Three machinery-moving firms have asked us for the same thing: a self-propelled lifting gantry for halls that have no crane big enough. It drives over a press or transformer of up to 200 t, picks it up on slings, raises it, carries it across the hall and sets it down. One person walking alongside controls it. We'd build about five a year. The buyers hire these out by the day and keep them for decades, so this is a premium product: reliability comes before price, but don't gold-plate it.

Loads are up to 5 m wide. The sling points must get at least 7.5 m above the floor, and the load has to rise 1.8 m within 12 minutes. Without a load, the machine must pass a door 9.5 m wide and 8.5 m high, and be no longer than 7.5 m. Loaded, it should do 25 m/min forwards on a level floor, cope with 2 % slopes and 20 mm dips, turn on the spot and travel sideways. The riggers also want to nudge the load 350 mm either way across the machine while it stands still. It must hold a load overnight with everything switched off. Now and then they'll hang something lighter from one point in the middle.

It works indoors, with no exhaust and no trailing cable: ten full lifts and a kilometre loaded per day, then ten hours on 380 V, 16 A sockets. Slings end in 55 t shackles with a 70 mm pin and a 105 mm jaw. There must be a stop button at every corner. Keep it under 60 t, and let it travel in pieces of at most 9 x 2.4 m. We have lathes, a paint shop, coded welders, plate cutting, a press brake, rolls and boring mills, and outside suppliers for castings, forgings, gears, mouldings, extrusions, plating, heat treatment and hydraulics.

The designer's answer:

**What 200 t does to one corner**

The payload weighs 1,962 kN. A 5 m load needs a clear way, so I set the legs 7,050 mm apart across and 5,050 mm along, which leaves 5,730 mm between the wheel housings. I let the sling points move 425 mm either way. With the load fully to one side, that side takes 0.5 + 425/7,050 = 56 %, or 550 kN a leg. The weight of the lifted frame makes it about 620 kN. With my estimate of 47 t for the whole machine, a corner presses on the floor with 665 kN; I design for 680. Driving and braking may add 65 kN along the floor at each corner. That cannot tip it forwards: 4 x 65 x 8.5 m = 2,210 kN m, against 2,423 x 2.525 = 6,120 kN m from the weight. It does put up to 220 kN more on each leading corner. Legs, rams, axles and tyres must therefore be worked out for 1,000 kN before braking with a raised load is tested: 665 + 220, with 17 more for a machine of 54 t, 45 for a dip and 50 for uneven slings.

**7.5 m of reach through an 8.5 m door**

A portal of fixed height with hoists is the obvious layout. Under this door it has 1.0 m above the sling points, and a girder for this load is 750 mm deep. The remaining 250 mm will not hold a 50 t hoist. So the whole portal rises, and the load hangs from eyes on it.

Bare hydraulic cylinders could be the legs. But a 160 mm rod, 2 m out, would see 65 x 2.0 = 130 kN m, which is 323 MPa in bending alone. I therefore put each cylinder inside a telescopic box. A 530 mm square column of 15.9 mm plate stands on the housing, and a 720 mm sleeve of 12.7 mm plate slides over it. The sleeve carries its guide pads with it, so their two levels stay 1,470 mm apart at every height.

Crosswise nothing ties the housings together, so when the machine brakes in sideways travel the moment grows from the floor upwards. With leg and suspension right out it reaches 65 x 3.43 = 223 kN m at the lower pads. Each of the two pads there takes about 110 kN, or 14 MPa on acetal. The column is weakest at its hand holes: 45 MPa in bending and 25 in compression.

The cylinder has a 250 mm bore and gives 1,227 kN at 25 MPa, against 620. Counted as a plain 160 mm rod over its full 4,200 mm it buckles at 3,780 kN, six times the load. For the night, a 120 mm spring-applied bolt enters a row of holes in the column; 620 kN shears it at 55 MPa. The holes are 250 mm apart, so the load can be locked only in those steps.

Three box girders cross the tunnel. Each end girder carries two moving eyes of 490 kN. With both eyes at their innermost 1,050 mm, the moment is 490 x 2.475 = 1,213 kN m. At the slot that the hangers pass through, the net section sees 120 MPa. The top flange's own bending between its ribs, under the trolley, comes on top and has to be worked out. The middle girder has one fixed eye for the lighter lifts.

Each hanger is a 51 mm plate on a load-measuring pin: 490 kN over 150 x 50.8 mm is 64 MPa. Welded rings bring its eye to 89 mm for the 105 mm jaw, with a 75 mm bore. The trolley slides on acetal strips over greased stainless tracks. At a friction of 0.15 it needs 74 kN, and its 100/56 mm cylinder pulls 135.

**Wheels that steer themselves**

One wheel per corner would put all 680 kN on one tread. Two tyres of 610 x 305 mm halve that, and they swivel inside the housing with about 19 mm to spare. Two driven wheels can also steer by turning at different speeds. Turning them under load takes about 2 x 0.5 x 340 x 0.305/4 = 26 kN m, and rolling at 3 % takes 8 more; the drives give 34 at their rating and 51 at their peak. A slewing motor would add nothing, so there is none, and the wheel brakes hold the angle.

The suspension ram fills the middle of the unit. Each motor therefore stands 447 mm from the axle, on a 112:1 right-angle reducer, and three spur gears bring its torque to the hub. A 48 N m motor makes 48 x 312 x 0.88 = 13.2 kN m at the wheel. Rolling at 3 % and a 2 % slope ask for 30 kN a corner, within the 65 kN limit. From the wheel load alone, the stub axle sees 340 kN x 238 mm = 81 kN m at the cheek, or 141 MPa on its 180 mm diameter.

On a rigid frame a bad dip could leave two diagonal corners with 1,210 kN each. Each corner therefore rides on a ram of 220 mm bore, at 680 kN / 37,300 mm² = 18 MPa, with a gas accumulator as its spring. The same ram is the steering pivot, and a pin through its foot lets the axle rock 4° each way.

**Making five a year**

Five machines do not pay for patterns or dies. The frame is S355 plate, cut and welded into boxes, with 2 mm of room a side where two welded plates take an eye or a hanger between them. The long webs and flanges of beams and girders are joined from shorter lengths by double-V butt welds. Pin bores in the plates are finished in line. Welded legs are never quite true, so shims of 0 to 6 mm set the pads and 0 to 10 mm close the gap at the ties. Tie ends, beam feet and girder feet are tacked on at a trial erection, so that their bolt holes meet.

Gears are hobbed from 16MnCr5 and hardened, hubs turned from C45, and pins from 42CrMo4. The ram barrel is turned in one piece with its flange, so no weld in it holds oil. Motors, reducers, bearings, tyres, lift, shift and lock cylinders, batteries, drives and safety units are bought.

**Power and lines**

A cabinet links the two housings of each side and holds 51 kWh of batteries, drives, a pump and a controller. Length sensors keep the legs in step. Motor cables lie as a flat spiral in a tray round the ram, which takes up 135° of steering each way. Drag chains on masts feed the rising legs, steel pipes run along legs and girders, and rolling loops follow the trolleys.

**Putting it up and keeping it running**

A housing drops over each wheel unit, then come the column, with its cylinder already inside, and the sleeve. The corners bolt to their cabinet; ties, masts, side beams and girders follow. Pads come out with their covers from outside, and wheels and motors through the housing's grilles.

**Against the brief**

- Payload 200 t: met at a standstill by the sums above, except that the top flange's own bending is still open, if the load's centre lies midway between the four eyes and all four slings pull alike, to be proved by test. Driving with it waits for the sums at 1,000 kN. Slings seldom pull alike, so except under proof load the controller must stop the lift when a load pin reads over 540 kN, the shackle's 55 t. A 125 % proof load would put 613 kN on load pins rated at 600, so their overload rating must be settled first.
- Load width 5 m: met, 5.73 m clear.
- Reach: met, 8.3 m with the suspension right in.
- Lift: met, 1.8 m in 9 minutes at 3.3 mm/s; the stroke is 2.0 m.
- Door and length: met, 8.39 m wide, 7.70 m high with the suspension right out, 6.65 m long.
- Speed: 29.5 m/min by gearing. The motors then give 107 kN, so it holds if rolling resistance stays under 4 %; to be tested.
- Slope: pull and brakes suffice with the load centred, but driving loaded waits as above. The brakes hold 229 kN, about 9 %.
- Dips: to be tested. I estimate 9 kN/mm a corner, so 20 mm under one wheel unit shifts about 45 kN. That passes 680 kN if the load is fully to one side; it should be centred for driving.
- Turning and sideways travel: provided, but to be tested under load, since the friction of 0.5 is a guess. Sideways it does only 6 m/min. The long sides have no bumper or sensor, and one operator cannot watch them all. Safety laser scanners must guard them, outside and towards the load, and stop the wheels; they must sit flush with the housings, so as not to eat into the nudge, and their fields beside a 5 m load have to be worked out.
- Nudge: met, 425 mm, or 365 mm for a load of the full 5 m while it hangs low between the housings. At the end of its stroke a hanger can lean only 3° towards the slot's end, and at 350 mm just under 8°. The buyers must say whether their slings lean more, which would need a longer slot.
- Overnight hold: met by the legs at the 250 mm steps, not yet by the suspension. It has no such lock: if its valves leak, a corner can sink 50 mm from its riding height onto the stop. All four rams must therefore be let down onto their stops before switching off; how uneven the floor may then be has to be worked out.
- Middle point: provided; its rating has to be worked out, above all from the lower flange's bending between the webs, and then waits for a test.
- Day's work: about 20 kWh for the lifts and 25 for the kilometre, out of 102; to be tested. Charging takes 51/6.6 = 7.8 hours: met.
- Shackles and stop buttons: met, with a button on the outer corner of each housing.
- Indoor use: met, it runs on batteries, without exhaust or trailing cable.
- One operator: provided by radio remote, but not released until the scanners are in.
- Mass: 47 t by estimate, about 54 with the stocked plate that is drawn; under 60 either way. At 54 t a corner bears 682 kN with the load fully to one side, just over my 680, so the sums for 1,000 kN must cover this too.
- Transport: met, the longest piece is 7.84 m and the widest, a housing, 1.33 m.
- Decades of hire: not shown. Fatigue at the girders' slots, the stub axles' welds and the gear teeth has to be worked out for ten lifts and a kilometre a day.
- Cost: not costed.

Two margins are thin. The reducers run at their full 5,000 N m rating, and the tyres press on the floor with an estimated 8 MPa, and harder in braking, which the tyre supplier and each hall's owner must accept.

The model does not yet have the changes called for above: it still lacks the load-pin stop, the laser scanners and the letting down of the rams before switching off, and its legs, rams, axles and tyres are not yet worked out for 1,000 kN.

design.py (build123d, millimetres) builds the pieces and their assembly, and ends with product, the parts list, where each made piece names the folder of its shop programs. Its other words: bodies: what moves as one, the first standing still; joins: how the copies of a body hold; joints: a tree, each at 0 in the pose drawn; flexible: thin and springy; stops: copies that meet at the end of a range; couples: gears, screws, belts and cables; rolls: how it runs on the floor; cables: drawn only; order: each copy with the way it comes from, and how far; show: about six seconds of the product at work; along: threaded on before the wire is fixed; carries: the load of its use; yearly: how many are made in a year; spec: the ratings, loads, sizes and flows of such a product; drives: what moves each axis; tools: tool points with their payload. Part 1 of 5:

FILE: design.py
"""Self-propelled lifting gantry, 200 t: four telescopic legs on four steered twin-wheel units.

x runs along the tunnel, y across it. At a corner, u points to the machine's end and v away from the tunnel.
Flat pieces lie about their middle plane, so that a left and a right corner share them.
"""
import math
from collections import defaultdict

from build123d import *


# ---- Stock and fits
T2, T3, T5, T6, T8, T10, T13, T16 = 1.9, 3.04, 4.76, 6.35, 7.94, 9.53, 12.7, 15.88  # plate as stocked
T19, T25, T32, T38, T51, T76 = 19.05, 25.4, 31.75, 38.1, 50.8, 76.2
PITCH = {3: 0.5, 6: 1, 8: 1.25, 12: 1.75, 16: 2, 20: 2.5, 22: 1.5, 24: 3}
CLEAR = {3: 3.2, 6: 6.6, 8: 9, 12: 13.5, 16: 17.5, 22: 23, 24: 25}
SOCKET_HEAD = {6: (10, 5), 8: (13, 6), 12: (18, 10), 16: (24, 14)}  # ISO 4762: head, key
HEX_HEAD = {8: (13, 5.3), 16: (24, 10), 24: (36, 15)}  # ISO 4017: flats, height
NUT_H, THIN_NUT_H, WASHER = 21.5, 8, (25, 44, 4)  # ISO 4032 M24, ISO 4035 M16, ISO 7089 M24
DOWEL, DOWEL_HOLE, DOWEL_OUT = (20, 60), 20.5, 25  # ISO 2338, two in each joint that a crane lands
NIPPLE, GREASE_WAY = (9, 10, 6), (5, 6.8, 45)  # DIN 71412 M8: flats, high, stud; cross hole, bore and its depth
RUN, SLIP, TIGHT, SEAT = 0.1, 0.06, 0.09, 0.02  # running, sliding, pressed and bearing fits, on the diameter
LEAD, WELD_PLAY = 1, 2  # lead-in chamfer; room on each side between welded plates
ROOT_FACE, VEE = 3, 60  # double V of the butt welds, ISO 9692-1
BOTH = (-1, 1)

# ---- Axes. Rated loads, with the eyes fully to one side: 490 kN an eye, 620 kN a leg, 680 kN a corner, 65 kN along the floor at each corner.
WHEELBASE, TRACK = 5050, 7050
LIFT = 2000  # stroke of the legs
RAM_IN, RAM_OUT = 50, 100  # suspension stroke
STEER, ROCK, SWING = 135, 4, 15  # wheel unit, axle and hanger
SHIFT_IN, SHIFT_OUT = 1050, 1900  # load eye from the tunnel's middle
TROLLEYS = {(-1, -1): 1500, (-1, 1): 1690, (1, -1): 1200, (1, 1): 1350}

# ---- Wheel housing
HOUSE_OUT, HOUSE_IN, HOUSE_SIDE, BEVEL, LIP = 750, 850, 650, 100, 10
SKIRT_Z, ROOF_Z, ROOF_T, WALL_T = 150, 1100, T38, T13
CEILING_Z = ROOF_Z - ROOF_T
WALL_H, END_W = CEILING_Z - SKIRT_Z, 2 * (HOUSE_SIDE - BEVEL)
CORNER_W = (BEVEL - WALL_T) * math.sqrt(2)
ARCH_W, ARCH_H, ARCH_R, GRILLE_LAP, GRILLE_GAP = 800, 620, 200, 36, 3
LOUVRE_W, LOUVRE_PITCH, LOUVRES = 30, 70, 7
GRILLE_SCREWS = [(s * (ARCH_W - GRILLE_LAP) / 2, h) for s in BOTH for h in (105, 385)]
LAMP_H, MARKER_H, SONAR_H, BUMPER_H = 800, 215, 240, 100  # above the skirt's edge
SIDE_LAMP_U, END_LAMP_V = 560, 390
SIGNAL_LAMP, MARKER_LAMP, BUMPER, BUTTON, SONAR = (130, 70, 20), (110, 55, 16), (960, 50, 50), (70, 44), (36, 10)
STUD = 16  # threaded neck of lamps, sensors and valves
BUMPER_SCREWS = [(s, 0) for s in (-440, 0, 440)]
BUTTON_HOLE, BUTTON_NOTCH, BUTTON_PLATE, BUTTON_WINDOW, CONTACTS = 22.3, (3.2, 24.1), 96, 64, (30, 40, 45)  # IEC 60947-5-1
WINDOW, WINDOW_Z = (280, 100), 990  # cable way from housing to cabinet
ACCUMULATOR, ACCUMULATOR_AT, ROOF_CLEAT_U = (180, 540), (-280, 570), -520  # the suspension's gas spring; the motor cables' clamp
CORNER_BOX, CORNER_BOX_AT = (240, 110, 60), (350, 780)  # input and output module
LUG_V, LUG_Z, LUG_REACH, LUG_R = 450, 370, 90, 60

# ---- Column, hidden in the sleeve
COLUMN, COLUMN_T, COLUMN_TOP, FOOT, FOOT_WINDOW = 530, T16, 4950, 680, 470  # its corners lie under the guide pads
COLUMN_Z, COLUMN_IN = ROOF_Z + T32, COLUMN - 2 * COLUMN_T
FOOT_BOLTS = [(a * s, b * t) for a, b in ((305, 305), (305, 100), (100, 305)) for s in BOTH for t in BOTH]
HOSE_HOLES, HOSE_HOLE_D, GROMMET = [(-180, -180), (-180, 180)], 80, 4
SLIDEWAY, SLIDEWAY_Z = (75, 3, 3700), 1220  # stainless strips under the guide pads
SADDLE_U, SADDLE_H = COLUMN_IN / 2 - T51, 300
COLUMN_RIB_Z, COLUMN_RIB_HOLE = 1750, 400
HAND_HOLE, HAND_HOLE_Z = (260, 300), (1380, 2080)  # to the ram's sensors and the lift valve, with the leg raised and locked
RACK_W, RACK_PITCH, RACK_HOLE = 220, 250, 126
LOCK_Z, LOCK_D, LOCK_STROKE, LOCK_BODY, LOCK_PISTON = 2800, 120, 75, (190, 120), (140, 20)
LOCK_BOSS, LOCK_BOSS_TIP, LOCK_FLANGE = (240, 960), 60, 23
LOCK_SCREWS = [(75 * s, 75 * t) for s in BOTH for t in BOTH]
RACK_Z = range(LOCK_Z, LOCK_Z + LIFT + 1, RACK_PITCH)

# ---- Lift cylinder
TRUNNION_Z, ROD_PIN_Z = 2600, 4800
LIFT_BORE, LIFT_ROD, LIFT_BARREL, LIFT_PISTON, LIFT_GLAND, LIFT_BASE = 250, 160, 299, 150, 140, 60
LIFT_TAIL, LIFT_EYE, LIFT_VALVE = 350, (220, 100), (140, 140, 110)
TRUNNION_BLOCK, TRUNNION_DEPTH = (392, 330, 200), 58
BALL_RING = (14, 1.6)  # an eye's inner ring: larger than its pin, proud of each face
PIN_D, PIN_FLANGE, PIN_FLANGE_T = 100, 20, 12  # the flange stands 20 out all round

# ---- Sleeve: the leg that rises
LEG, LEG_Z, JOINT_Z, RIB = 720, 1160, 5340, (140, 12)
LEG_IN, LEG_TOP = LEG - 2 * T13, JOINT_Z - T38
BAND_H = 200  # the walls are pieced out at the top
LEG_WALL_H = LEG_TOP - BAND_H - LEG_Z
PAD, PAD_R, PAD_FIT, PAD_X, PAD_Z = (70, 110), 3, 0.3, 225, (1330, 2800)
PAD_PLAY = 1  # a side, set by shims at the column's widest place; the slideways are set straight within 1
PAD_FACE = COLUMN / 2 + SLIDEWAY[1] + PAD_PLAY
PADS = [(s * PAD_X, z) for s in BOTH for z in PAD_Z]
RING_WINDOW, RING_OFF = 550, (PAD[1] + T16) / 2 + PAD_FIT  # frames inside the sleeve, which hold the pads and the lock's boss between them
PAD_COVER, PAD_COVER_BEVEL = (180, 230), 45
PAD_SCREWS = [(62 * s, 32 * t) for s in BOTH for t in BOTH]
ACCESS_D, CAP_D, CAP_PCD = 146, 190, 168
HEAD_FLANGE, HEAD_BOLT_LINE, HEAD_BOLT_PITCH = 1070, 495, 140
HEAD_BOLTS = sorted({p for s in BOTH for k in (-HEAD_BOLT_LINE, *range(-3 * HEAD_BOLT_PITCH, 4 * HEAD_BOLT_PITCH, HEAD_BOLT_PITCH), HEAD_BOLT_LINE)
                     for p in ((s * HEAD_BOLT_LINE, k), (k, s * HEAD_BOLT_LINE))})
CLEVIS_W, CLEVIS_R, CLEVIS_GAP = 600, 140, LIFT_EYE[1] + 2 * WELD_PLAY
DUCT, DUCT_WALL, DUCT_Z, DUCT_L, DUCT_HOLE = (256, 140), 3, 2370, 2380, 50
DUCT_STRAPS, DUCT_STRAP, POST_D = (2500, 3600, 4620), (190, 30), 40

# ---- Masts, loops and pipes
MAST_H, MAST_W, MAST_TOP, MAST_BASE, MAST_FOOT_W = 1900, 200, 100, (-85, 145), 230
MAST_BOLTS = [(x, s * 60) for x in (-50, 120) for s in BOTH]
MAST_SLOT, MAST_SLOT_X = (80, 160), 47
MASTS = (((620, 390), (0, -1)), ((-740, -440), (1, 0)))  # outer and inner: place of the web, the way it opens
LOOP_D, LOOP_X, LOOP_R, LOOP_Z, LOOP_END_Z, LOOP_ROW = 42, 28, 140, 2320, 1300, (-46, 0, 46)
LOOP_ARM_W = 90
LINK, LINK_WALL, MAST_LINK_Z = (138, 44, 40), 3, 2270  # end links of the drag chains: room inside, length
MAST_LINK_SCREWS, ARM_LINK_SCREWS = [(-82, 0), (82, 0)], [(0, -35), (0, 35)]
PIPE_D, PIPE_WALL, PIPE_R, PIPE_OFF, PIPE_ROW = 22, 2.5, 66, 35, (-67.5, -22.5, 22.5, 67.5)
LEG_PIPE_Z, LEG_PIPE, LEG_PIPE_ANGLE = 1480, (1470, 470, 1600), 25  # lengths from corner to corner
LEG_PIPE_JOG = LEG_PIPE[1] * math.sin(math.radians(LEG_PIPE_ANGLE))
LEG_CLAMPS = ((0, 1600), (0, 2350), (LEG_PIPE_JOG, 3500), (LEG_PIPE_JOG, 4600))
GIRDER_PIPE_Z, GIRDER_PIPE_ANGLE, GIRDER_CLAMPS = 6880, 45, (900, 3500)
GIRDER_PIPES = [(3630 + row, 130) for row in PIPE_ROW]  # the bends are stepped, so that the unions stand 64 apart
COMB_W, CLAMP_H, COMB_SCREWS = 230, 17, [(-100, 0), (100, 0)]
FITTING, FITTING_WEB, BRANCH, BRANCH_BORE, CAP_BRANCH, ROD_BRANCH = (32, 54), 4, (18, 40), 10, 3295, 2345
CABLE_V, LEG_CLEATS, GIRDER_CLEATS = 215, (3300, 4400), (900, 2900)

# ---- Tie
TIE_Z, TIE_W, TIE_H, TIE_PLATE_H = 2065, 500, 470, 680
TIE_SEAT_U = LEG / 2 + RIB[0]
TIE_L, TIE_WINDOW = WHEELBASE - 2 * (TIE_SEAT_U + 2 * T25 + T5), (440, 400)
TIE_BOLTS = [(s * 295, z) for s in BOTH for z in (-290, -145, 0, 145, 290)] + [(s * 100, t * 290) for s in BOTH for t in BOTH]
FORK_X, TIE_POCKET, CABINET_POCKET, POCKET_WALL = 520, (280, 140), (200, 100), 5

# ---- Side beam
BEAM_W, BEAM_T, BEAM_LOW_Z, BEAM_TOP_Z, BEAM_FLANGE_W, KNEE = 900, T10, 5570, 6250, 1040, 100
BEAM_FOOT_Z, BEAM_WEB_Z, BEAM_IN = JOINT_Z + T25, BEAM_TOP_Z - T13, BEAM_W - 2 * BEAM_T
BEAM_END, BEAM_NECK = (WHEELBASE + BEAM_W) / 2, (WHEELBASE - BEAM_W) / 2
MANHOLE, BEAM_WINDOW = 360, 640
HEAD_DOWELS = [(HEAD_BOLT_PITCH / 2, s * HEAD_BOLT_LINE) for s in BOTH]

# ---- Girders
GIRDER_X, GIRDER_END, GIRDER_W, GIRDER_T, GIRDER_FLANGE_W = 2290, 3900, 560, T10, 600
GIRDER_LOW_Z, GIRDER_TOP_Z, GIRDER_NECK = 6500, 7250, (TRACK - BEAM_W) / 2
GIRDER_FOOT_Z, GIRDER_WEB_Z, GIRDER_IN = BEAM_TOP_Z + T38, GIRDER_TOP_Z - T25, GIRDER_W - 2 * GIRDER_T
SPLICE = 800  # webs and flanges are butt-welded from lengths
GIRDER_RIBS, GIRDER_WEB_X = (250, 860, 2150), (GIRDER_W - GIRDER_T) / 2
BEAM_RIBS = (GIRDER_WEB_X, 1150, GIRDER_X - GIRDER_WEB_X, GIRDER_X + GIRDER_WEB_X)  # one under each girder web
GIRDER_FOOT_W, GIRDER_WINDOW, GIRDER_BOLT_X, GIRDER_BOLT_Y, GIRDER_DOWEL_Y = 760, (480, 720), 320, range(3130, 3851, 120), 3430
GIRDER_BOLTS, GIRDER_DOWELS = ([(s * GIRDER_BOLT_X, y) for s in BOTH for y in rows] for rows in (GIRDER_BOLT_Y, [GIRDER_DOWEL_Y]))
SLOT_RIBS, SLOT_RIB_W = (1180, 1505, 1830), 110  # they carry the trolley's tracks beside the slot
EYE_Z, EYE_R, EYE_D, EYE_RING, EYE_PAD = 6370, 125, 75, 160, (300, 420)  # for a 55 t shackle, RR-C-271: pin 70, jaw 105
SLOT_W, SLOT_OVER, SLOT_R = 76, 55, 12
ARM, ARM_Y, ARM_Z = (50, 50, 540), 3730, 6620
RAIL_D, RAIL_WALL, RAIL_X, RAIL_Y, RAIL_Z, RAIL_POST = 50, 3, 285, 1200, 7390, (28, 64)
WORK_LAMP = (230, 150)

# ---- Trolleys and their cylinders
SHOE, STRIP, STRIP_X, GUIDE = (500, 800), (60, 700, 16), 212, (16, 40)
SKID_TRACK, STRIP_STOP, WIPER, WIPER_SCREWS = (66, 1700), (30, 10), (64, 46, 5), [(-18, 33), (18, 33)]
STRIP_SCREWS, STRIP_SINK, SUNK_HEAD = [(0, y) for y in (-280, 0, 280)], 28, 17.9  # ISO 10642 M8
SKID_Z = GIRDER_TOP_Z + T2
SHOE_Z = SKID_Z + STRIP[2]
LOAD_PIN_Z, CHEEK_GAP, CHEEK_LOW = 7440, T51 + 2 * WELD_PLAY, 60
HANGER_WASHER = (150, 0.91)
CHEEK_SPACER, CHEEK_SPACER_Y = (70, 50), 220  # between the cheeks, where the shoe bends across its slot
SHIFT_Z, SHIFT_PIN, SHIFT_EYE_R, SHIFT_ARM, ANCHOR_Y = 7370, 50, 45, 335, 3400
SHIFT_BORE, SHIFT_ROD, SHIFT_BARREL, SHIFT_PISTON, SHIFT_TANG, SHIFT_BASE, SHIFT_GLAND = 100, 56, 125, 60, 80, 40, 50
SHIFT_STROKE, SHIFT_CLOSED = SHIFT_OUT - SHIFT_IN, ANCHOR_Y - SHIFT_OUT - SHIFT_ARM
SHIFT_SENSOR = (36, 110, 160)  # head of the length sensor: across, high, from the pin
ANCHOR = (70, 200, 200)  # before the pin, behind it, high
WIRE_SENSOR, WIRE_POST, WIRE_POST_AT = (240, 90, 80), (50, 50, 200), (-130, 190)

# ---- Wheel unit, under the housing
TYRE_D, TYRE_SEAT, TYRE_W, TYRE_Y = 609.6, 406.4, 304.8, 240  # 24 x 12 on a 16 inch press-on band
AXLE_Z = TYRE_D / 2
MODULE, WHEEL_TEETH, IDLER_TEETH, PINION_TEETH, BACKLASH, GEAR_W, GEAR_Y = 6, 64, 31, 23, 0.3, 60, 160
IDLER_X = MODULE * (WHEEL_TEETH + IDLER_TEETH) / 2
PINION_X = IDLER_X + MODULE * (IDLER_TEETH + PINION_TEETH) / 2
CHEEK_Y, CHEEK_R, CHEEK_END_R = 116, 225, 155
CHEEK_FACE = CHEEK_Y + T38
CROSS_X, CROSS_H = 102, 260
ROCK_PIN, ROCK_BUSH, ROCK_FLANGE, ROD_FLAT, ROD_FLAT_UP, DIMPLE = 90, 100, 130, 85, 72, (16.5, 14)
ROCK_PIN_END, BUSH_CLOSES, BUSH_GROOVE = CROSS_X + T76 - WELD_PLAY, 0.16, (-T76 / 2 - 4, 8, 1.5)  # pressed in, the bush keeps 0.13 of play
BEARING_IN, BEARING_OUT, BEARING_W, BEARING_RACE = 160, 240, 51, (198, 213)  # 32032 X
CONE_SEAT, CUP_SEAT = BEARING_IN - 0.03, BEARING_OUT - 0.08  # g6 for the standing rings, which slide on and are set by the nut; P7 for the turning ones
TYRE_GRIP, TYRE_SHOULDER = 0.08, 412  # the band is pressed up to a shoulder
INNER_BEARING_Y, OUTER_BEARING_Y, HUB_SEAL_W = 232, 450, 15
STUB_D, STUB_COLLAR, STUB_END, STUB_THREAD, LOCKNUT = 180, 190, 533, 150, (195, 30)  # KMFE 30
HUB_Y, HUB_END, HUB_WAIST, GEAR_BORE, GEAR_RECESS, GEAR_PCD = 210, TYRE_Y + TYRE_W, 222, 262, (326, 18, 1.2), 296
HUB_CAP_D, HUB_CAP_PCD = 426, 360  # the cap also holds the tyre's band against its shoulder
IDLER_PIN, IDLER_BORE, IDLER_RACE, IDLER_BEARING_W, IDLER_ROLLERS = 70, 110, 84, 54, (100, 7)  # NNF 5014
IDLER_BEARING_Y, IDLER_SEAT, IDLER_SHOULDER, IDLER_HEAD, IDLER_BOSS = CHEEK_FACE + T10, IDLER_BORE - 0.05, 102, (82, 7), (96, 200)
KEEPER, STUB_BEVEL = (40, 100), 15
GUARD_R, GUARD_END_R, GUARD_W, GUARD_POSTS, GUARD_POST_D, GUARD_POST_WALL = 220, 95, 76, [(245, -130), (245, 130)], 16, 3
GUARD_NIPPLE, GUARD_FACE = (320, 120), CHEEK_FACE + GUARD_W + T3
RATIO, REDUCER_FLANGE, REDUCER_PILOT, REDUCER_PCD, REDUCER_D = 112, (220, 25), 180, 250, 218
REDUCER_ELBOW, REDUCER_NECK, OUTPUT_D, OUTPUT_COLLAR, INPUT_D = 250, 150, 62, 90, 60
SPLINES, SPLINE_W, SPLINE_D, SPLINE_WAY, SPLINE_R = 8, 12, 72, 73, 0.5  # ISO 14, 8 x 62 x 72
PINION_WASHER, WASHER_SINK, SHAFT_END, SHAFT_THREAD = 88, 18, GEAR_Y + GEAR_W + RUN - CHEEK_Y, 24
MOTOR_FLANGE, MOTOR_SPIGOT, MOTOR_PCD, MOTOR_BODY, MOTOR_SHAFT = (180, 20), 114.3, 200, (168, 380), (42, 110)
MOTOR_CAP, MOTOR_KEY, ROTOR, CARRIER, PLUG = (130, 40), (12, 24), (100, 40, 280), (150, 50, 140), (36, 20)
# Full torque holds to 1500 rpm, which is 9 m/min and covers steering; above that the motor gives its 7.5 kW. The drives limit the current
# to 150 %, and the pull of a unit's two wheels together to 65 kN. The spring brakes give 64 kN a unit at most, and hold on a slope of 9 %.
MOTOR_NM, MOTOR_PEAK_NM, MOTOR_RPM, EFFICIENCY = 48, 72, 4800, 0.88
WHEEL_RATIO = RATIO * WHEEL_TEETH / PINION_TEETH
TRAY_Z, TRAY_IN, TRAY_OUT, TRAY_RIM, TRAY_ARC, TRAY_MOUTH, TRAY_POST = 860, 208, 365, 40, 150, 60, 30  # the motor cables' tray, which turns with the axle

# ---- Suspension ram, which is also the swivel
# The room under the piston is open to the tank and full of oil, so that bore, bush and guide ring run wet.
RAM_ROD, RAM_BORE, RAM_BARREL, RAM_FLANGE, RAM_PCD = 200, 220, 300, (410, 50), 360
ROD_Z, PISTON_Z, PISTON_H, SPIGOT, PISTON_WELL, PISTON_PCD, PISTON_SKIRT = 220, 815, 270, (160, 25), (155, 180), 124, 219
GLAND_Z, GLAND_FLANGE, GLAND_PCD = 615, 45, 260
BARREL_Z, GLAND_H = GLAND_Z + GLAND_FLANGE, PISTON_Z - RAM_OUT - GLAND_Z
RAM_HEAD_Z, RAM_SPIGOT, RAM_LID = PISTON_Z + PISTON_H + RAM_IN, 25, 65
BARREL_TOP_Z = RAM_HEAD_Z + RAM_SPIGOT
RAM_TOP_Z = BARREL_TOP_Z + RAM_LID
ROD_WIPER, ROD_SEAL, PISTON_SEAL, SPIGOT_SEAL, STEM_SEAL = (4, 6, 4), (16, 10, 7.5), (172, 10, 7.5), (10, 5, 3), (25, 5, 3)  # grooves: from, wide, deep
ROD_BUSH, STEM_BUSH, BUSH_SUNK, GUIDED = (205, 60), (34, 15), 3, 0.4  # ISO 3547: outside, long; beside a bush the metal stands 0.2 clear
GUIDE_RING, GUIDE_RING_Z, SNAP_RING = (200, 60), 195, (206, 3, 10)  # bore, long; SW 200: outside, thick, gap
SNAP_GROOVE, DRAIN_Z = (GUIDE_RING_Z + GUIDE_RING[1], 3.3, 2), 790
BARREL_SEALS = [(z, 5, 3) for z in (10, BARREL_TOP_Z - BARREL_Z - 15)]
STOP_POST_Z, STOP_Z, STOP_NOSE, DRIFT_HOLE = 185, 712, 35, 20
STOP_POST = (60, 150, TRAY_Z - STOP_POST_Z)
STOP_POST_X = CROSS_X + T76 + STOP_POST[0] / 2
TRAY_POSTS = [(s * IDLER_X, s * (CHEEK_Y - TRAY_POST / 2)) for s in BOTH]
SQUEEZE, STEM_RELIEF, STUB_RELIEF = 0.15, (-5, 5, 2), (0, 5, 1.5)
ENCODER_POST = (10, 100, 10)  # flats, high, thread; so high that the stem's keyway stays above its seal with the ram right out
ENCODER_Z = RAM_TOP_Z + ENCODER_POST[1]
STEM_D, STEM_Z, STEM_TOP, STEM_STUD, STEM_KEYWAY = 30, PISTON_Z + PISTON_H - PISTON_WELL[1], ENCODER_Z + 178, 28, (8, 4, 220)
PORT_R, PORT_D, ENCODER, ENCODER_SCREWS = 92, 12, (90, 60), [(0, -58), (0, 58)]
OIL_WAY = (32, 16, 8)  # between centres, wide, deep: it joins the port to the piston's well while the piston rests on the head
STROKE_SENSOR, MAGNET, BURST_VALVE, BANJO = (36, 370), (142, 10), (46, 70), (30, 16)

# ---- Cabinet
CAB_X, CAB_V, CAB_Z, CAB_TOP, CAB_FORK_Z = 1400, 530, 390, 1640, 620
CAB_H, CAB_IN_L, CAB_IN_W = CAB_TOP - T3 - CAB_Z, 2 * (CAB_X - T13), 2 * (CAB_V - T5)
DECK_Z = CAB_FORK_Z + CABINET_POCKET[1] / 2 + T10
LID_Z = CAB_TOP - T3
DOOR, DOOR_X, DOOR_Z, DOOR_BEND, DOORWAY, DOORWAY_X = (1190, 850, 20), 600, 1115, 2.5, (1010, 790), 655
HINGE_Z, LATCH_X, LATCH_Z, KNOB = (770, 1115, 1460), 120, (860, 1370), (26, 80, 22)
HINGE, HINGE_LEAF, HINGE_OFF, KNUCKLE, HINGE_PIN = (24, 80), (46, 50, 6), (14, 22), 20, 10
LATCH_ROSE, LATCH_SHAFT, LATCH_CAM, LATCH_SLOT = (32, 3), (12, 18, 8), (44, 14, 9), (20, 52)
LATCH_RAMP, CAM_Z = (10, 4), -DOOR[2] - T5 - RUN  # the cam draws the door onto its gasket
LATCH_TIP = CAM_Z - LATCH_CAM[2] + LEAD
DOOR_FRAME, DOOR_WINDOW, DOOR_WINDOW_X = (1174, 834), (950, 670), 25  # takes hinges, latches and gasket
DOOR_RELIEF, DOOR_OPENS, GASKET, GASKET_W, GASKET_X = 1, 110, (1110, 830, 14), 15, 630
EAR_V, EAR_PAD, EAR_PAD_X, EAR_HOLE = 200, (210, 520), 1795, (130, 340, 70)
EAR = ((0, 0), (480, 0), (480, 60), (330, 270), (250, 270), (220, 440, 50), (0, 440))  # from the end wall and the pad
EAR_BOLTS = [(0, -110), (0, 110)]
CAB_LUG = ((0, 170), (0, 0), (-130, 0), (-130, -135), (100, -135), (245, -80, 40), (245, 40, 40))  # with its foot, from the lower edge
LUG_X = WHEELBASE / 2 - HOUSE_IN - LUG_REACH
LID_RAIL, LID_SCREWS = (40, 10), (-1300, -650, 0, 650, 1300)
LID_RAIL_V = CAB_IN_W / 2 - LID_RAIL[0] / 2
VENT, VENT_BORE, VENT_SLOT, VENT_PITCH, VENT_SLOTS = 250, 220, (180, 14), 28, 7  # in the end walls, behind filter mats
VENT_SCREWS, VENT_THREAD = [(110 * s, 110 * t) for s in BOTH for t in BOTH], 16
FAN_AT, OUTLET_AT, BATTERY_VENT_AT, FAN_H, COOLER_H, MAT_H = (355, 960), (355, 1470), (-355, 1470), 80, 95, 30
WALL_SOCKET, WALL_SOCKET_AT, ANTENNA, ANTENNA_AT = (80, 80, 60), (355, 1215), (40, 110), (-50, 420)

# ---- Inside the cabinet
# Bulkheads part it into three bays, each with air of its own: batteries, drives, and hydraulics with all hoses.
BULKHEAD_V, BULKHEAD_X, TOP_SLOT, TOP_SLOT_AT = 146, 75, (440, 44), (-210, 1595)
SHELF_Z = DOOR_Z - DOORWAY[1] / 2 + 2  # the batteries slide out over the sill
TAB, TAB_T = 25, 5  # mounting tabs of the bought units
BATTERY, BATTERY_X, BATTERY_V, POLE_X, POLE = (430, 330, 640), (-905, -405, 405, 905), -317, 150, (30, 20)  # each passes its doorway
CHARGER, CHARGER_AT, EARTH_AT = (380, 200, 150), (-595, 380), (-200, 470)
TANK, TANK_AT = (640, 310, 730), (965, 320)
VALVES, VALVES_X, FILTER, FILTER_X, BREATHER, BREATHER_X, SUCTION_H = (340, 140, 150), 105, (100, 180), -160, (60, 70), -280, 80
PUMP, PUMP_BODY, PUMP_BASE, PUMP_AT, COCK = (240, 680), (150, 260), 280, (280, 320), (40, 40)
PUMP_BOX, PUMP_BOX_H = (110, 50), 450
PANEL, PANEL_AT, PANEL_POST = (1240, 880), (-580, 190), (40, 32)
PANEL_POST_X = (PANEL[0] - PANEL_POST[0]) / 2
PANEL_SCREWS = [(s * PANEL_POST_X, z) for s in BOTH for z in (35, 365, 865)]
PANEL_SLOT, PANEL_SLOT_AT = (760, 90), (-220, 310)
DRIVE, DRIVES_AT = (130, 360, 250), [(x, 640) for x in (-530, -380, -230, -80, 70)]
CONTROLLER, CONTROLLER_AT = (240, 110, 110), (300, 770)
RECEIVER, RECEIVER_AT = (140, 110, 70), (530, 770)
CONVERTER, CONVERTER_AT = (140, 180, 100), (530, 530)
SWITCH_BOX, SWITCH_BOX_AT = (380, 220, 180), (400, 180)
RESISTOR, RESISTOR_AT = (400, 90, 80), (-300, 110)
RELAY, RELAY_AT = (135, 100, 120), (300, 530)
PANEL_UNITS = [*(("Servo drive", DRIVE, at) for at in DRIVES_AT), ("Controller", CONTROLLER, CONTROLLER_AT), ("Radio receiver", RECEIVER, RECEIVER_AT),
               ("Converter", CONVERTER, CONVERTER_AT), ("Switch box", SWITCH_BOX, SWITCH_BOX_AT), ("Braking resistor", RESISTOR, RESISTOR_AT),
               ("Safety relay", RELAY, RELAY_AT)]
SOCKETS = 4


# ======== Helpers for sketches and features

def ring(pcd, count, start=0):
    """Points evenly spaced on a circle."""
    turns = [math.radians(start + 360 * k / count) for k in range(count)]
    return [(pcd / 2 * math.cos(a), pcd / 2 * math.sin(a)) for a in turns]


def moved(points, x, y):
    return [(a + x, b + y) for a, b in points]


def mast_point(mast, x, y):
    """A point of a mast's foot, in the corner's coordinates."""
    (u, v), (du, dv) = mast
    return u + x * du - y * dv, v + x * dv + y * du


def pin_screws(d):
    return ring(d + PIN_FLANGE, 2)


def tab_holes(size):
    """The two screws of a unit on the panel."""
    return [(0, s * (size[1] + TAB) / 2) for s in BOTH]


def foot_holes(size):
    """The four screws of a unit that stands."""
    return [(s * (size[0] + TAB) / 2, t * (size[1] / 2 - TAB)) for s in BOTH for t in BOTH]


def pipe_corners(lengths, headings):
    points = [(0, 0)]
    for length, heading in zip(lengths, map(math.radians, headings)):
        points.append((points[-1][0] + length * math.cos(heading), points[-1][1] + length * math.sin(heading)))
    return points


RAM_BOLTS, GLAND_SCREWS, PISTON_SCREWS = ring(RAM_PCD, 12, 15), ring(GLAND_PCD, 12, 15), ring(PISTON_PCD, 10)
GEAR_SCREWS, HUB_CAP_SCREWS, CAP_SCREWS = ring(GEAR_PCD, 8), ring(HUB_CAP_PCD, 4), ring(CAP_PCD, 2, 90)
REDUCER_SCREWS, MOTOR_SCREWS = ring(REDUCER_PCD, 4, 45), ring(MOTOR_PCD, 4, 45)
PUMP_SCREWS = foot_holes((PUMP_BASE - 2 * TAB, PUMP_BASE))
LEG_PIPE_CORNERS = pipe_corners(LEG_PIPE, (0, LEG_PIPE_ANGLE, 0))
GIRDER_PIPE_CORNERS = [pipe_corners(lengths, (0, GIRDER_PIPE_ANGLE)) for lengths in GIRDER_PIPES]
LOOP_ARMS = (MASTS[0][0][0] - LEG / 2, -MASTS[1][0][1] - LEG / 2)  # from the sleeve to the middle of each loop
UPRIGHT, STANDING = (Align.CENTER, Align.MIN), (Align.CENTER, Align.CENTER, Align.MIN)


def outline(*corners, mode=Mode.ADD):
    """A polygon in the sketch; a third number rounds that corner."""
    face = Face(Wire.make_polygon([c[:2] for c in corners]))
    for x, y, radius in (c for c in corners if len(c) == 3):
        face = face.fillet_2d(radius, [face.vertices().sort_by_distance((x, y, 0))[0]])
    add(face if face.normal_at().Z > 0 else -face, mode=mode)


def span(x0, x1, y0, y1):
    """A rectangle in the sketch, by its edges."""
    with Locations(((x0 + x1) / 2, (y0 + y1) / 2)):
        Rectangle(x1 - x0, y1 - y0)


def holes(points, d):
    with Locations(*points):
        Circle(d / 2, mode=Mode.SUBTRACT)


def windows(points, size, radius):
    with Locations(*points):
        RectangleRounded(*size, radius, mode=Mode.SUBTRACT)


def pin_seat(x, y, d, play=0):
    """A pin's bore with the two threads for its flange."""
    holes([(x, y)], d + play)
    holes(moved(pin_screws(d), x, y), 8)


def belt(big, small, mode=Mode.ADD):
    """The outline round the wheel gear and the pinion."""
    sin = (big - small) / PINION_X
    cos = math.sqrt(1 - sin * sin)
    a, d = [(big * sin, s * big * cos) for s in BOTH]
    b, c = [(PINION_X + small * sin, s * small * cos) for s in BOTH]
    add(Face(Wire([Edge.make_line(a, b), Edge.make_three_point_arc(b, (PINION_X + small, 0), c),
                   Edge.make_line(c, d), Edge.make_three_point_arc(d, (-big, 0), a)])), mode=mode)


def profile(*corners):
    """The half section of a turned piece from (diameter, z); a third number chamfers that corner."""
    at = [Vector(c[0] / 2, 0, c[1]) for c in corners]
    points = []
    for k, corner in enumerate(corners):
        neighbours = (at[k - 1], at[(k + 1) % len(at)])
        points += [at[k] + (n - at[k]).normalized() * corner[2] for n in neighbours] if len(corner) == 3 else [at[k]]
    return Face(Wire.make_polygon(points))


def groove(d, seal, way, base=0):
    """Corners of a seal's groove in the face of diameter d, rising; way is -1 on a shaft and 1 in a bore."""
    start, width, depth = seal
    floor = round(d) + 2 * way * depth
    return [(d, base + start), (floor, base + start), (floor, base + start + width), (d, base + start + width)]


def rod(d, z0, z1, plane=Plane.XY, mode=Mode.ADD):
    """A round boss or bore along the plane's normal."""
    with Locations(plane.offset(z0)):
        Cylinder(d / 2, z1 - z0, align=STANDING, mode=mode)


def block(x, y, z0, z1, at=(0, 0), mode=Mode.ADD):
    with Locations((*at, z0)):
        Box(x, y, z1 - z0, align=STANDING, mode=mode)


def drilled(points, d, z0, z1, plane=Plane.XY):
    with Locations(plane.offset(min(z0, z1))), Locations(*points):
        Cylinder(d / 2, abs(z1 - z0), align=STANDING, mode=Mode.SUBTRACT)


def tapped(points, d, mouth, depth, plane=Plane.XY):
    """Blind threads from z = mouth; the drill goes three pitches further."""
    drilled(points, d, mouth, mouth + depth, plane)
    drilled(points, round(d - PITCH[d] + 0.01, 1), mouth, mouth + depth + math.copysign(3 * PITCH[d], depth), plane)


def weld_bevel(x, way, t):
    """Half a double V across a plate's end at x; the plate lies toward way."""
    deep = (t - ROOT_FACE) / 2
    with BuildSketch(Plane.XZ) as bevels:
        for s in BOTH:
            outline((x, s * ROOT_FACE / 2), (x + way * deep * math.tan(math.radians(VEE / 2)), s * t / 2), (x, s * t / 2))
    extrude(bevels.sketch, HEAD_FLANGE, both=True, mode=Mode.SUBTRACT)


def splines(across, width, radius):
    """The ribs or grooves of a straight-sided spline, in the sketch."""
    for k in range(SPLINES // 2):
        RectangleRounded(across, width, radius, rotation=360 * k / SPLINES)


def teeth(count):
    """An involute spur gear's outline, 20 degrees, with a tooth on +x and the root fillets that the hob's rounded tip leaves."""
    pitch, angle, nose = MODULE * count / 2, math.radians(20), 0.2 * MODULE
    base, tip, half, deep = pitch * math.cos(angle), pitch + MODULE, (math.pi * MODULE / 2 - BACKLASH) / 2, 1.25 * MODULE - nose
    root, flank = [], []  # radius, and angle from the tooth's middle
    for normal in (math.pi / 2 - (math.pi / 2 - angle) * k / 5 for k in range(6)):
        x, y = deep / math.tan(normal) + nose * math.cos(normal), pitch - deep - nose * math.sin(normal)
        rolled = half + deep * (math.tan(angle) + 1 / math.tan(normal)) + nose / math.cos(angle)
        root.append((math.hypot(x, y), rolled / pitch - math.atan2(x, y)))
    for radius in (root[-1][0] + (tip - root[-1][0]) * (k / 5) ** 2 for k in range(1, 6)):
        roll = math.acos(base / radius)
        flank.append((radius, half / pitch + math.tan(angle) - angle - math.tan(roll) + roll))

    def laid(points, tooth, side):
        return [Vector(radius, 0).rotate(Axis.Z, 360 * tooth / count + side * math.degrees(turn)) for radius, turn in points]

    def land(a, b):
        return Edge.make_three_point_arc(a, (a + b).normalized() * a.length, b)

    edges = []
    for k in range(count):
        edges += [Edge.make_spline(laid(curve, k, side)) for side in BOTH for curve in (root, root[-1:] + flank)]
        edges += [land(laid(flank, k, -1)[-1], laid(flank, k, 1)[-1]), land(laid(root, k, 1)[0], laid(root, k + 1, -1)[0])]
    return Face(Wire.combine(edges, 1e-6)[0])


# ======== Wheel housing and masts

def make_housing_roof():
    with BuildPart() as part:
        with BuildSketch():
            span(-HOUSE_IN - LIP, HOUSE_OUT + LIP, -HOUSE_SIDE - LIP, HOUSE_SIDE + LIP)
            chamfer(vertices(), BEVEL)
            holes([(0, 0)], RAM_BARREL + 1)
            holes(RAM_BOLTS, CLEAR[24])
            holes(FOOT_BOLTS + moved(EAR_BOLTS, EAR_PAD_X - WHEELBASE / 2, 0), 24)
            holes(HOSE_HOLES, HOSE_HOLE_D)
            for mast in MASTS:
                holes([mast_point(mast, *p) for p in MAST_BOLTS], 16)
                windows([mast_point(mast, MAST_SLOT_X, 0)], MAST_SLOT if mast[1][0] else MAST_SLOT[::-1], 15)
        extrude(amount=ROOF_T / 2, both=True)
    return part.part


def arched_wall():
    span(BEVEL - HOUSE_IN, HOUSE_OUT - BEVEL, 0, WALL_H)
    windows([(0, 0)], (ARCH_W, 2 * ARCH_H), ARCH_R)
    holes(GRILLE_SCREWS, 8)


def make_housing_outer_side():
    with BuildPart() as part:
        with BuildSketch():
            arched_wall()
            holes([(SIDE_LAMP_U, LAMP_H), (SIDE_LAMP_U, MARKER_H)], 22)
        extrude(amount=WALL_T / 2, both=True)
    return part.part


def make_housing_inner_side():
    with BuildPart() as part:
        with BuildSketch():
            arched_wall()
        extrude(amount=WALL_T / 2, both=True)
    return part.part


def make_housing_front():
    with BuildPart() as part:
        with BuildSketch():
            Rectangle(END_W, WALL_H, align=UPRIGHT)
            holes([(END_LAMP_V, LAMP_H), (END_LAMP_V, MARKER_H), (0, SONAR_H)], 22)
            holes(moved(BUMPER_SCREWS, 0, BUMPER_H), 8)
            holes([(END_LAMP_V, BUMPER_H)], CLEAR[12])
        extrude(amount=WALL_T / 2, both=True)
    return part.part


def make_housing_back():
    with BuildPart() as part:
        with BuildSketch():
            Rectangle(END_W, WALL_H, align=UPRIGHT)
            windows([(0, WINDOW_Z - SKIRT_Z)], WINDOW, 20)
            holes(moved(tab_holes(CORNER_BOX), CORNER_BOX_AT[0], CORNER_BOX_AT[1] - SKIRT_Z), 6)
            holes(moved(foot_holes(ACCUMULATOR), ACCUMULATOR_AT[0], ACCUMULATOR_AT[1] - SKIRT_Z), 8)
        extrude(amount=WALL_T / 2, both=True)
    return part.part


def make_housing_corner():
    with BuildPart() as part:
        with BuildSketch():
            Rectangle(CORNER_W, WALL_H, align=UPRIGHT)
        extrude(amount=WALL_T / 2, both=True)
    return part.part


def make_button_corner():
    with BuildPart() as part:
        with BuildSketch():
            Rectangle(CORNER_W, WALL_H, align=UPRIGHT)
            holes([(0, LAMP_H)], BUTTON_WINDOW)
        extrude(amount=WALL_T / 2, both=True)
    return part.part


def make_button_plate():
    with BuildPart() as part:
        with BuildSketch():
            Circle(BUTTON_PLATE / 2)
            holes([(0, 0)], BUTTON_HOLE)  # with its notch, for a 22 mm button, IEC 60947-5-1
            Rectangle(BUTTON_NOTCH[0], BUTTON_NOTCH[1] - BUTTON_HOLE / 2, align=UPRIGHT, mode=Mode.SUBTRACT)
        extrude(amount=T3 / 2, both=True)
    return part.part


def make_housing_lug():
    with BuildPart() as part:
        with BuildSketch():
            outline((0, -2 * LUG_R), (LUG_REACH + LUG_R, -LUG_R, 40), (LUG_REACH + LUG_R, LUG_R, 40), (0, 2 * LUG_R))
            holes([(LUG_REACH, 0)], CLEAR[24])
        extrude(amount=T25 / 2, both=True)
    return part.part


def arch(grown):
    RectangleRounded(ARCH_W + 2 * grown, 2 * (ARCH_H + grown), ARCH_R + grown)
    Rectangle(2 * ARCH_W, 2 * ARCH_H, align=UPRIGHT, mode=Mode.INTERSECT)


def make_grille_frame():
    # Wheels and motors come out through it
    with BuildPart() as part:
        with BuildSketch():
            arch(GRILLE_LAP)
            windows([(0, 0)], (ARCH_W - 2 * GRILLE_LAP, 2 * (ARCH_H - GRILLE_LAP)), ARCH_R - GRILLE_LAP)
            holes(GRILLE_SCREWS, 8)
        extrude(amount=T10 / 2, both=True)
    return part.part


def make_grille():
    with BuildPart() as part:
        with BuildSketch():
            arch(-GRILLE_GAP)
            with Locations((0, LOUVRE_PITCH * (LOUVRES + 1) / 2)), GridLocations(ARCH_W / 2 - LOUVRE_W, LOUVRE_PITCH, 2, LOUVRES):
                SlotOverall(ARCH_W / 2 - 2 * LOUVRE_W, LOUVRE_W, mode=Mode.SUBTRACT)
            holes(GRILLE_SCREWS, CLEAR[8])
        extrude(amount=T3 / 2, both=True)
    return part.part


def make_mast_foot():
    with BuildPart() as part:
        with BuildSketch():
            span(*MAST_BASE, -MAST_FOOT_W / 2, MAST_FOOT_W / 2)
            holes(MAST_BOLTS, CLEAR[16])
            windows([(MAST_SLOT_X, 0)], MAST_SLOT, 15)
        extrude(amount=T13 / 2, both=True)
    return part.part


def make_mast_web():
    with BuildPart() as part:
        with BuildSketch():
            Rectangle(MAST_W - 2 * T6, MAST_H, align=UPRIGHT)
            holes(moved(MAST_LINK_SCREWS, 0, MAST_LINK_Z - ROOF_Z - T13), 8)
        extrude(amount=T6 / 2, both=True)
    return part.part


def make_mast_cheek():
    with BuildPart() as part:
        with BuildSketch():
            outline((MAST_BASE[0], 0), (MAST_BASE[1], 0), (MAST_TOP, MAST_H), (0, MAST_H))
        extrude(amount=T6 / 2, both=True)
    return part.part


# ======== Column

def make_column_foot():
    with BuildPart() as part:
        with BuildSketch():
            RectangleRounded(FOOT, FOOT, 20)
            windows([(0, 0)], (FOOT_WINDOW, FOOT_WINDOW), 40)
            holes(FOOT_BOLTS, CLEAR[24])
        extrude(amount=T32 / 2, both=True)
    return part.part


def make_column_face():
    with BuildPart() as part:
        with BuildSketch():
            Rectangle(COLUMN, COLUMN_TOP - COLUMN_Z, align=UPRIGHT)
            holes([(0, TRUNNION_Z - COLUMN_Z), (0, ROD_PIN_Z - COLUMN_Z)], ACCESS_D)
        extrude(amount=COLUMN_T / 2, both=True)
    return part.part


def column_wall():
    Rectangle(COLUMN_IN, COLUMN_TOP - COLUMN_Z, align=UPRIGHT)
    windows([(0, z - COLUMN_Z) for z in HAND_HOLE_Z], HAND_HOLE, 60)


def make_column_side():
    with BuildPart() as part:
        with BuildSketch():
            column_wall()
        extrude(amount=COLUMN_T / 2, both=True)
    return part.part


def make_column_lock_side():
    with BuildPart() as part:
        with BuildSketch():
            column_wall()
            holes([(0, z - COLUMN_Z) for z in RACK_Z], RACK_HOLE)
        extrude(amount=COLUMN_T / 2, both=True)
    return part.part


def make_lock_strip():
    with BuildPart() as part:
        with BuildSketch():
            span(-RACK_W / 2, RACK_W / 2, -RACK_PITCH / 2, LIFT + RACK_PITCH / 2)
            holes([(0, z - LOCK_Z) for z in RACK_Z], RACK_HOLE)
        extrude(amount=T51 / 2, both=True)
    return part.part


def make_slideway():
    with BuildPart() as part:
        Box(*SLIDEWAY, align=STANDING)
    return part.part


def make_column_diaphragm():
    with BuildPart() as part:
        with BuildSketch():
            Rectangle(COLUMN_IN, COLUMN_IN)
            windows([(0, 0)], (COLUMN_RIB_HOLE, COLUMN_RIB_HOLE), 60)
        extrude(amount=T10 / 2, both=True)
    return part.part


def make_saddle():
    with BuildPart() as part:
        with BuildSketch():
            Rectangle(COLUMN_IN, SADDLE_H)
            pin_seat(0, 0, PIN_D)
        extrude(amount=T51 / 2, both=True)
    return part.part


def flanged_pin(d, length, fit=-RUN):
    flange = d + 2 * PIN_FLANGE
    with BuildPart() as part:
        revolve(profile((0, -length), (d + fit, -length, 2 * LEAD), (d + fit, 0), (flange, 0), (flange, PIN_FLANGE_T, LEAD), (0, PIN_FLANGE_T)), Axis.Z)
        drilled(pin_screws(d), CLEAR[8], 0, PIN_FLANGE_T)
    return part.part


def make_trunnion_pin():
    return flanged_pin(PIN_D, T51 + TRUNNION_DEPTH - WELD_PLAY)


def make_rod_pin():
    return flanged_pin(PIN_D, 2 * T38 + CLEVIS_GAP + 4, SEAT)  # m6 in the eye's spherical bearing


def make_shift_pin():
    return flanged_pin(SHIFT_PIN, 2 * T38 + CHEEK_GAP + 4, SEAT)  # m6 in the eye's spherical bearing


# ======== Sleeve

def padded_wall(width):
    Rectangle(width, LEG_WALL_H, align=UPRIGHT)
    windows(moved(PADS, 0, -LEG_Z), [side + 2 * PAD_FIT for side in PAD], PAD_R)
    holes([p for x, z in PADS for p in moved(PAD_SCREWS, x, z - LEG_Z)], 12)


def make_sleeve_face():
    with BuildPart() as part:
        with BuildSketch():
            padded_wall(LEG)
            for z in (TRUNNION_Z, ROD_PIN_Z):
                holes([(0, z - LEG_Z)], ACCESS_D)
                holes(moved(CAP_SCREWS, 0, z - LEG_Z), 8)
        extrude(amount=T13 / 2, both=True)
    return part.part


def make_sleeve_side():
    with BuildPart() as part:
        with BuildSketch():
            padded_wall(LEG_IN)
        extrude(amount=T13 / 2, both=True)
    return part.part


def make_sleeve_lock_side():
    with BuildPart() as part:
        with BuildSketch():
            padded_wall(LEG_IN)
            holes([(0, LOCK_Z - LEG_Z)], RACK_HOLE)
            holes(moved(LOCK_SCREWS, 0, LOCK_Z - LEG_Z), 12)
        extrude(amount=T13 / 2, both=True)
    return part.part


def make_sleeve_face_band():
    with BuildPart() as part:
        with BuildSketch():
            Rectangle(LEG, BAND_H, align=UPRIGHT)
        extrude(amount=T13 / 2, both=True)
    return part.part


def make_sleeve_side_band():
    with BuildPart() as part:
        with BuildSketch():
            Rectangle(LEG_IN, BAND_H, align=UPRIGHT)
        extrude(amount=T13 / 2, both=True)
    return part.part


def make_sleeve_rib():
    with BuildPart() as part:
        Box(*RIB, LEG_TOP - LEG_Z, align=STANDING)
    return part.part


def make_sleeve_head():
    with BuildPart() as part:
        with BuildSketch():
            RectangleRounded(HEAD_FLANGE, HEAD_FLANGE, 20)
            holes(HEAD_BOLTS, CLEAR[24])
            holes(HEAD_DOWELS, DOWEL[0])
        extrude(amount=T38 / 2, both=True)
    return part.part


def make_clevis_plate():
    with BuildPart() as part:
        with BuildSketch():
            flare, top = COLUMN_TOP - ROD_PIN_Z, LEG_TOP - ROD_PIN_Z
            outline((-CLEVIS_R, -CLEVIS_R, 100), (CLEVIS_R, -CLEVIS_R, 100), (CLEVIS_R, flare), (CLEVIS_W / 2, top), (-CLEVIS_W / 2, top), (-CLEVIS_R, flare))
            pin_seat(0, 0, PIN_D, RUN)
        extrude(amount=T38 / 2, both=True)
    return part.part


def sleeve_frame():
    Rectangle(LEG_IN, LEG_IN)
    windows([(0, 0)], (RING_WINDOW, RING_WINDOW), 10)


def make_sleeve_ring():
    with BuildPart() as part:
        with BuildSketch():
            sleeve_frame()
        extrude(amount=T16 / 2, both=True)
    return part.part


def make_notched_ring():
    with BuildPart() as part:
        with BuildSketch():
            sleeve_frame()
            Rectangle(LOCK_BOSS[0], LEG, align=UPRIGHT, mode=Mode.SUBTRACT)
        extrude(amount=T16 / 2, both=True)
    return part.part


def make_lock_boss():
    with BuildPart() as part:
        with BuildSketch():
            wide, long, tip = LOCK_BOSS[0] / 2, LOCK_BOSS[1] / 2, LOCK_BOSS_TIP / 2
            outline(*[(s * x, s * y) for s in BOTH for x, y in ((long, tip), (wide, wide), (-wide, wide), (-long, tip))])
            holes([(0, 0)], LOCK_D + 2 * RUN)
        extrude(amount=T76 / 2, both=True)
    return part.part


def make_tie_seat():
    with BuildPart() as part:
        with BuildSketch():
            Rectangle(LEG, TIE_PLATE_H)
            holes(TIE_BOLTS, 24)
            windows([(0, 0)], TIE_WINDOW, 40)
        extrude(amount=T25 / 2, both=True)
    return part.part


def make_tie_shelf():
    with BuildPart() as part:
        Box(*RIB, LEG - 2 * RIB[1])
    return part.part


def make_guide_pad():
    length = LEG / 2 - T3 - PAD_FACE
    with BuildPart() as part:
        with BuildSketch():
            RectangleRounded(*PAD, PAD_R)
        extrude(amount=length)
        tapped([(0, 0)], 12, length, -24)  # screwed to its cover, it comes out with it
    return part.part


def make_pad_shim():
    # A pack of leaves, 0 to 6 thick as the welded leg needs it, drawn as one
    with BuildPart() as part:
        with BuildSketch():
            RectangleRounded(*PAD, PAD_R)
            holes([(0, 0)], CLEAR[12])
        extrude(amount=T3 / 2, both=True)
    return part.part


def make_pad_cover():
    with BuildPart() as part:
        with BuildSketch():
            Rectangle(*PAD_COVER)
            chamfer(vertices(), PAD_COVER_BEVEL)
            holes([(0, 0), *PAD_SCREWS], CLEAR[12])
        extrude(amount=T32 / 2, both=True)
    return part.part


def make_access_cap():
    with BuildPart() as part:
        with BuildSketch():
            Circle(CAP_D / 2)
            holes(CAP_SCREWS, CLEAR[8])
        extrude(amount=T6 / 2, both=True)
    return part.part


def make_duct():
    # A cold-formed channel, drawn without its corner radii
    with BuildPart() as part:
        with BuildSketch():
            Rectangle(*DUCT, align=UPRIGHT)
            with Locations((0, DUCT_WALL)):
                Rectangle(DUCT[0] - 2 * DUCT_WALL, DUCT[1], align=UPRIGHT, mode=Mode.SUBTRACT)
        extrude(amount=DUCT_L)
        drilled([(0, z - DUCT_Z) for z in DUCT_STRAPS], CLEAR[8], -DUCT_WALL, 0, Plane.XZ)
    return part.part


def make_duct_end():
    with BuildPart() as part:
        with BuildSketch():
            Rectangle(*DUCT)
            holes([(DUCT[0] / 3, 0)], DUCT_HOLE)
        extrude(amount=T3 / 2, both=True)
    return part.part


def make_duct_post():
    with BuildPart() as part:
        rod(POST_D, 0, DUCT[1] - DUCT_WALL)
        tapped([(0, 0)], 8, DUCT[1] - DUCT_WALL, -20)
    return part.part


def make_duct_strap():
    with BuildPart() as part:
        with BuildSketch():
            RectangleRounded(*DUCT_STRAP, 4)
            holes([(0, 0)], CLEAR[8])
        extrude(amount=T3 / 2, both=True)
    return part.part


def loop_arm(reach):
    with BuildPart() as part:
        with BuildSketch():
            span(0, reach + LOOP_ARM_W, -LOOP_ARM_W / 2, LOOP_ARM_W / 2)
            with Locations((reach + LOOP_ARM_W / 2, 0)):
                SlotCenterToCenter(LOOP_ARM_W + 2 * LOOP_ROW[-1], LINK[1], mode=Mode.SUBTRACT)
            holes(moved(ARM_LINK_SCREWS, reach, 0), 8)
        extrude(amount=T13 / 2, both=True)
    return part.part


def make_hose_loop_arm():
    return loop_arm(LOOP_ARMS[0])

def make_cable_loop_arm():
    return loop_arm(LOOP_ARMS[1])


def bent_pipe(corners, branch=None):
    with BuildPart() as part:
        with BuildLine() as path:
            FilletPolyline(*corners, radius=PIPE_R)
        with BuildSketch(Plane.YZ):
            Circle(PIPE_D / 2)
            Circle(PIPE_D / 2 - PIPE_WALL, mode=Mode.SUBTRACT)
        sweep(path=path.wire())
        if branch:
            drilled([(branch, 0)], BRANCH_BORE, -PIPE_D, PIPE_D)
    return part.part


def make_leg_pipe():
    return bent_pipe(LEG_PIPE_CORNERS)


def make_girder_pipe():
    return bent_pipe(GIRDER_PIPE_CORNERS[2])


def make_drain_pipe():
    return bent_pipe(GIRDER_PIPE_CORNERS[3])


def make_release_branch_pipe():
    return bent_pipe(GIRDER_PIPE_CORNERS[2], CAP_BRANCH)


def make_drain_branch_pipe():
    return bent_pipe(GIRDER_PIPE_CORNERS[3], CAP_BRANCH)


def make_outer_branch_pipe():
    return bent_pipe(GIRDER_PIPE_CORNERS[0], CAP_BRANCH)


def make_inner_branch_pipe():
    return bent_pipe(GIRDER_PIPE_CORNERS[1], ROD_BRANCH)


def make_pipe_branch():
    with BuildPart() as part:
        Cylinder(FITTING[0] / 2, FITTING[1])
        rod(BRANCH[0], 0, BRANCH[1], Plane.YZ)
        Cylinder((PIPE_D + RUN) / 2, FITTING[1], mode=Mode.SUBTRACT)
        rod(BRANCH_BORE, 0, BRANCH[1], Plane.YZ, Mode.SUBTRACT)
    return part.part


def coupling(bore):
    with BuildPart() as part:
        Cylinder(FITTING[0] / 2, FITTING[1])
        for s in BOTH:
            drilled([(0, 0)], PIPE_D + RUN, s * FITTING_WEB / 2, s * FITTING[1])
        if bore:
            Cylinder(bore / 2, FITTING[1], mode=Mode.SUBTRACT)
    return part.part


def make_pipe_coupling():
    return coupling(PIPE_D - 2 * PIPE_WALL)


def make_blind_coupling():
    return coupling(0)


def make_pipe_saddle():
    with BuildPart() as part:
        with BuildSketch():
            Rectangle(COMB_W, PIPE_OFF, align=UPRIGHT)
            holes([(x, PIPE_OFF) for x in PIPE_ROW], PIPE_D + 0.2)
        extrude(amount=T16 / 2, both=True)
        tapped(COMB_SCREWS, 8, -PIPE_OFF, 20, Plane.XZ)
    return part.part


def make_pipe_clamp():
    with BuildPart() as part:
        with BuildSketch():
            Rectangle(COMB_W, CLAMP_H, align=UPRIGHT)
            holes([(x, 0) for x in PIPE_ROW], PIPE_D)
        extrude(amount=DUCT_STRAP[1] / 2, both=True)
        drilled(COMB_SCREWS, CLEAR[8], -CLAMP_H, 0, Plane.XZ)
    return part.part


# ======== Tie

def make_tie_web():
    with BuildPart() as part:
        with BuildSketch():
            Rectangle(TIE_L, TIE_H)
            windows([(s * FORK_X, 0) for s in BOTH], TIE_POCKET, 2 * POCKET_WALL)
        extrude(amount=T8 / 2, both=True)
    return part.part


def make_tie_flange():
    with BuildPart() as part:
        with BuildSketch():
            Rectangle(TIE_L, TIE_W - 2 * T8)
        extrude(amount=T8 / 2, both=True)
    return part.part


def make_tie_end():
    with BuildPart() as part:
        with BuildSketch():
            Rectangle(LEG, TIE_PLATE_H)
            holes(TIE_BOLTS, CLEAR[24])
            holes([(0, 0)], MANHOLE)
        extrude(amount=T25 / 2, both=True)
    return part.part


def make_tie_shim():
    # A pack of leaves, 0 to 10 thick as the gap between the plumbed legs needs it, drawn as one
    with BuildPart() as part:
        with BuildSketch():
            Rectangle(LEG, TIE_PLATE_H)
            holes(TIE_BOLTS, CLEAR[24])
            windows([(0, 0)], TIE_WINDOW, 40)
        extrude(amount=T5 / 2, both=True)
    return part.part


def hollow_section(width, height, wall, length):
    with BuildPart() as part:
        with BuildSketch():
            RectangleRounded(width, height, 2 * wall)
            RectangleRounded(width - 2 * wall, height - 2 * wall, wall, mode=Mode.SUBTRACT)
        extrude(amount=length / 2, both=True)
    return part.part


def make_tie_pocket():
    return hollow_section(*TIE_POCKET, POCKET_WALL, TIE_W)


# ======== Side beam

def kneed_web(neck, end, foot, low, top):
    """Half the web of a beam that steps down to its foot; heights count from the foot."""
    outline((0, low - foot), (neck - KNEE, low - foot), (neck, low - KNEE - foot), (neck, 0), (end, 0), (end, top - foot), (0, top - foot))


def make_beam_web():
    with BuildPart() as part:
        with BuildSketch():
            kneed_web(BEAM_NECK, BEAM_END, BEAM_FOOT_Z, BEAM_LOW_Z, BEAM_WEB_Z)
        extrude(amount=BEAM_T / 2, both=True)
        weld_bevel(0, 1, BEAM_T)
    return part.part


def make_beam_top():
    with BuildPart() as part:
        with BuildSketch():
            span(0, BEAM_END + LIP, -BEAM_FLANGE_W / 2, BEAM_FLANGE_W / 2)
            for pattern, d in ((GIRDER_BOLTS, CLEAR[24]), (GIRDER_DOWELS, DOWEL_HOLE)):
                holes([p for x in (0, GIRDER_X) for p in moved(pattern, x, -TRACK / 2) if p[0] > 0], d)
        extrude(amount=T13 / 2, both=True)
        weld_bevel(0, 1, T13)
    return part.part


def make_bolt_bar():
    # It lies under the beam's top against a diaphragm, and takes one row of a girder's bolts
    with BuildPart() as part:
        with BuildSketch():
            span(GIRDER_WEB_X + T10 / 2, GIRDER_FOOT_W / 2, -BEAM_IN / 2, BEAM_IN / 2)
            holes([(GIRDER_BOLT_X, y - TRACK / 2) for y in GIRDER_BOLT_Y], 24)
            holes([(GIRDER_BOLT_X, GIRDER_DOWEL_Y - TRACK / 2)], DOWEL[0])
        extrude(amount=T38 / 2, both=True)
    return part.part


def make_beam_bottom():
    with BuildPart() as part:
        with BuildSketch():
            Rectangle(2 * (BEAM_NECK - KNEE), BEAM_IN)
        extrude(amount=BEAM_T / 2, both=True)
    return part.part


def make_beam_end():
    with BuildPart() as part:
        with BuildSketch():
            Rectangle(BEAM_IN, BEAM_WEB_Z - BEAM_FOOT_Z, align=UPRIGHT)
        extrude(amount=BEAM_T / 2, both=True)
    return part.part


def make_beam_knee():
    with BuildPart() as part:
        with BuildSketch():
            Rectangle(BEAM_IN, KNEE * math.sqrt(2) - BEAM_T, align=UPRIGHT)
        extrude(amount=BEAM_T / 2, both=True)
    return part.part


def make_beam_diaphragm():
    with BuildPart() as part:
        with BuildSketch():
            Rectangle(BEAM_IN, BEAM_WEB_Z - BEAM_LOW_Z - BEAM_T)
            holes([(0, 0)], MANHOLE)
        extrude(amount=T10 / 2, both=True)
    return part.part


def make_beam_foot():
    with BuildPart() as part:
        with BuildSketch():
            RectangleRounded(HEAD_FLANGE, HEAD_FLANGE, 20)
            holes(HEAD_BOLTS, CLEAR[24])
            holes(HEAD_DOWELS, DOWEL_HOLE)
            windows([(0, 0)], (BEAM_WINDOW, BEAM_WINDOW), 60)
        extrude(amount=T25 / 2, both=True)
    return part.part
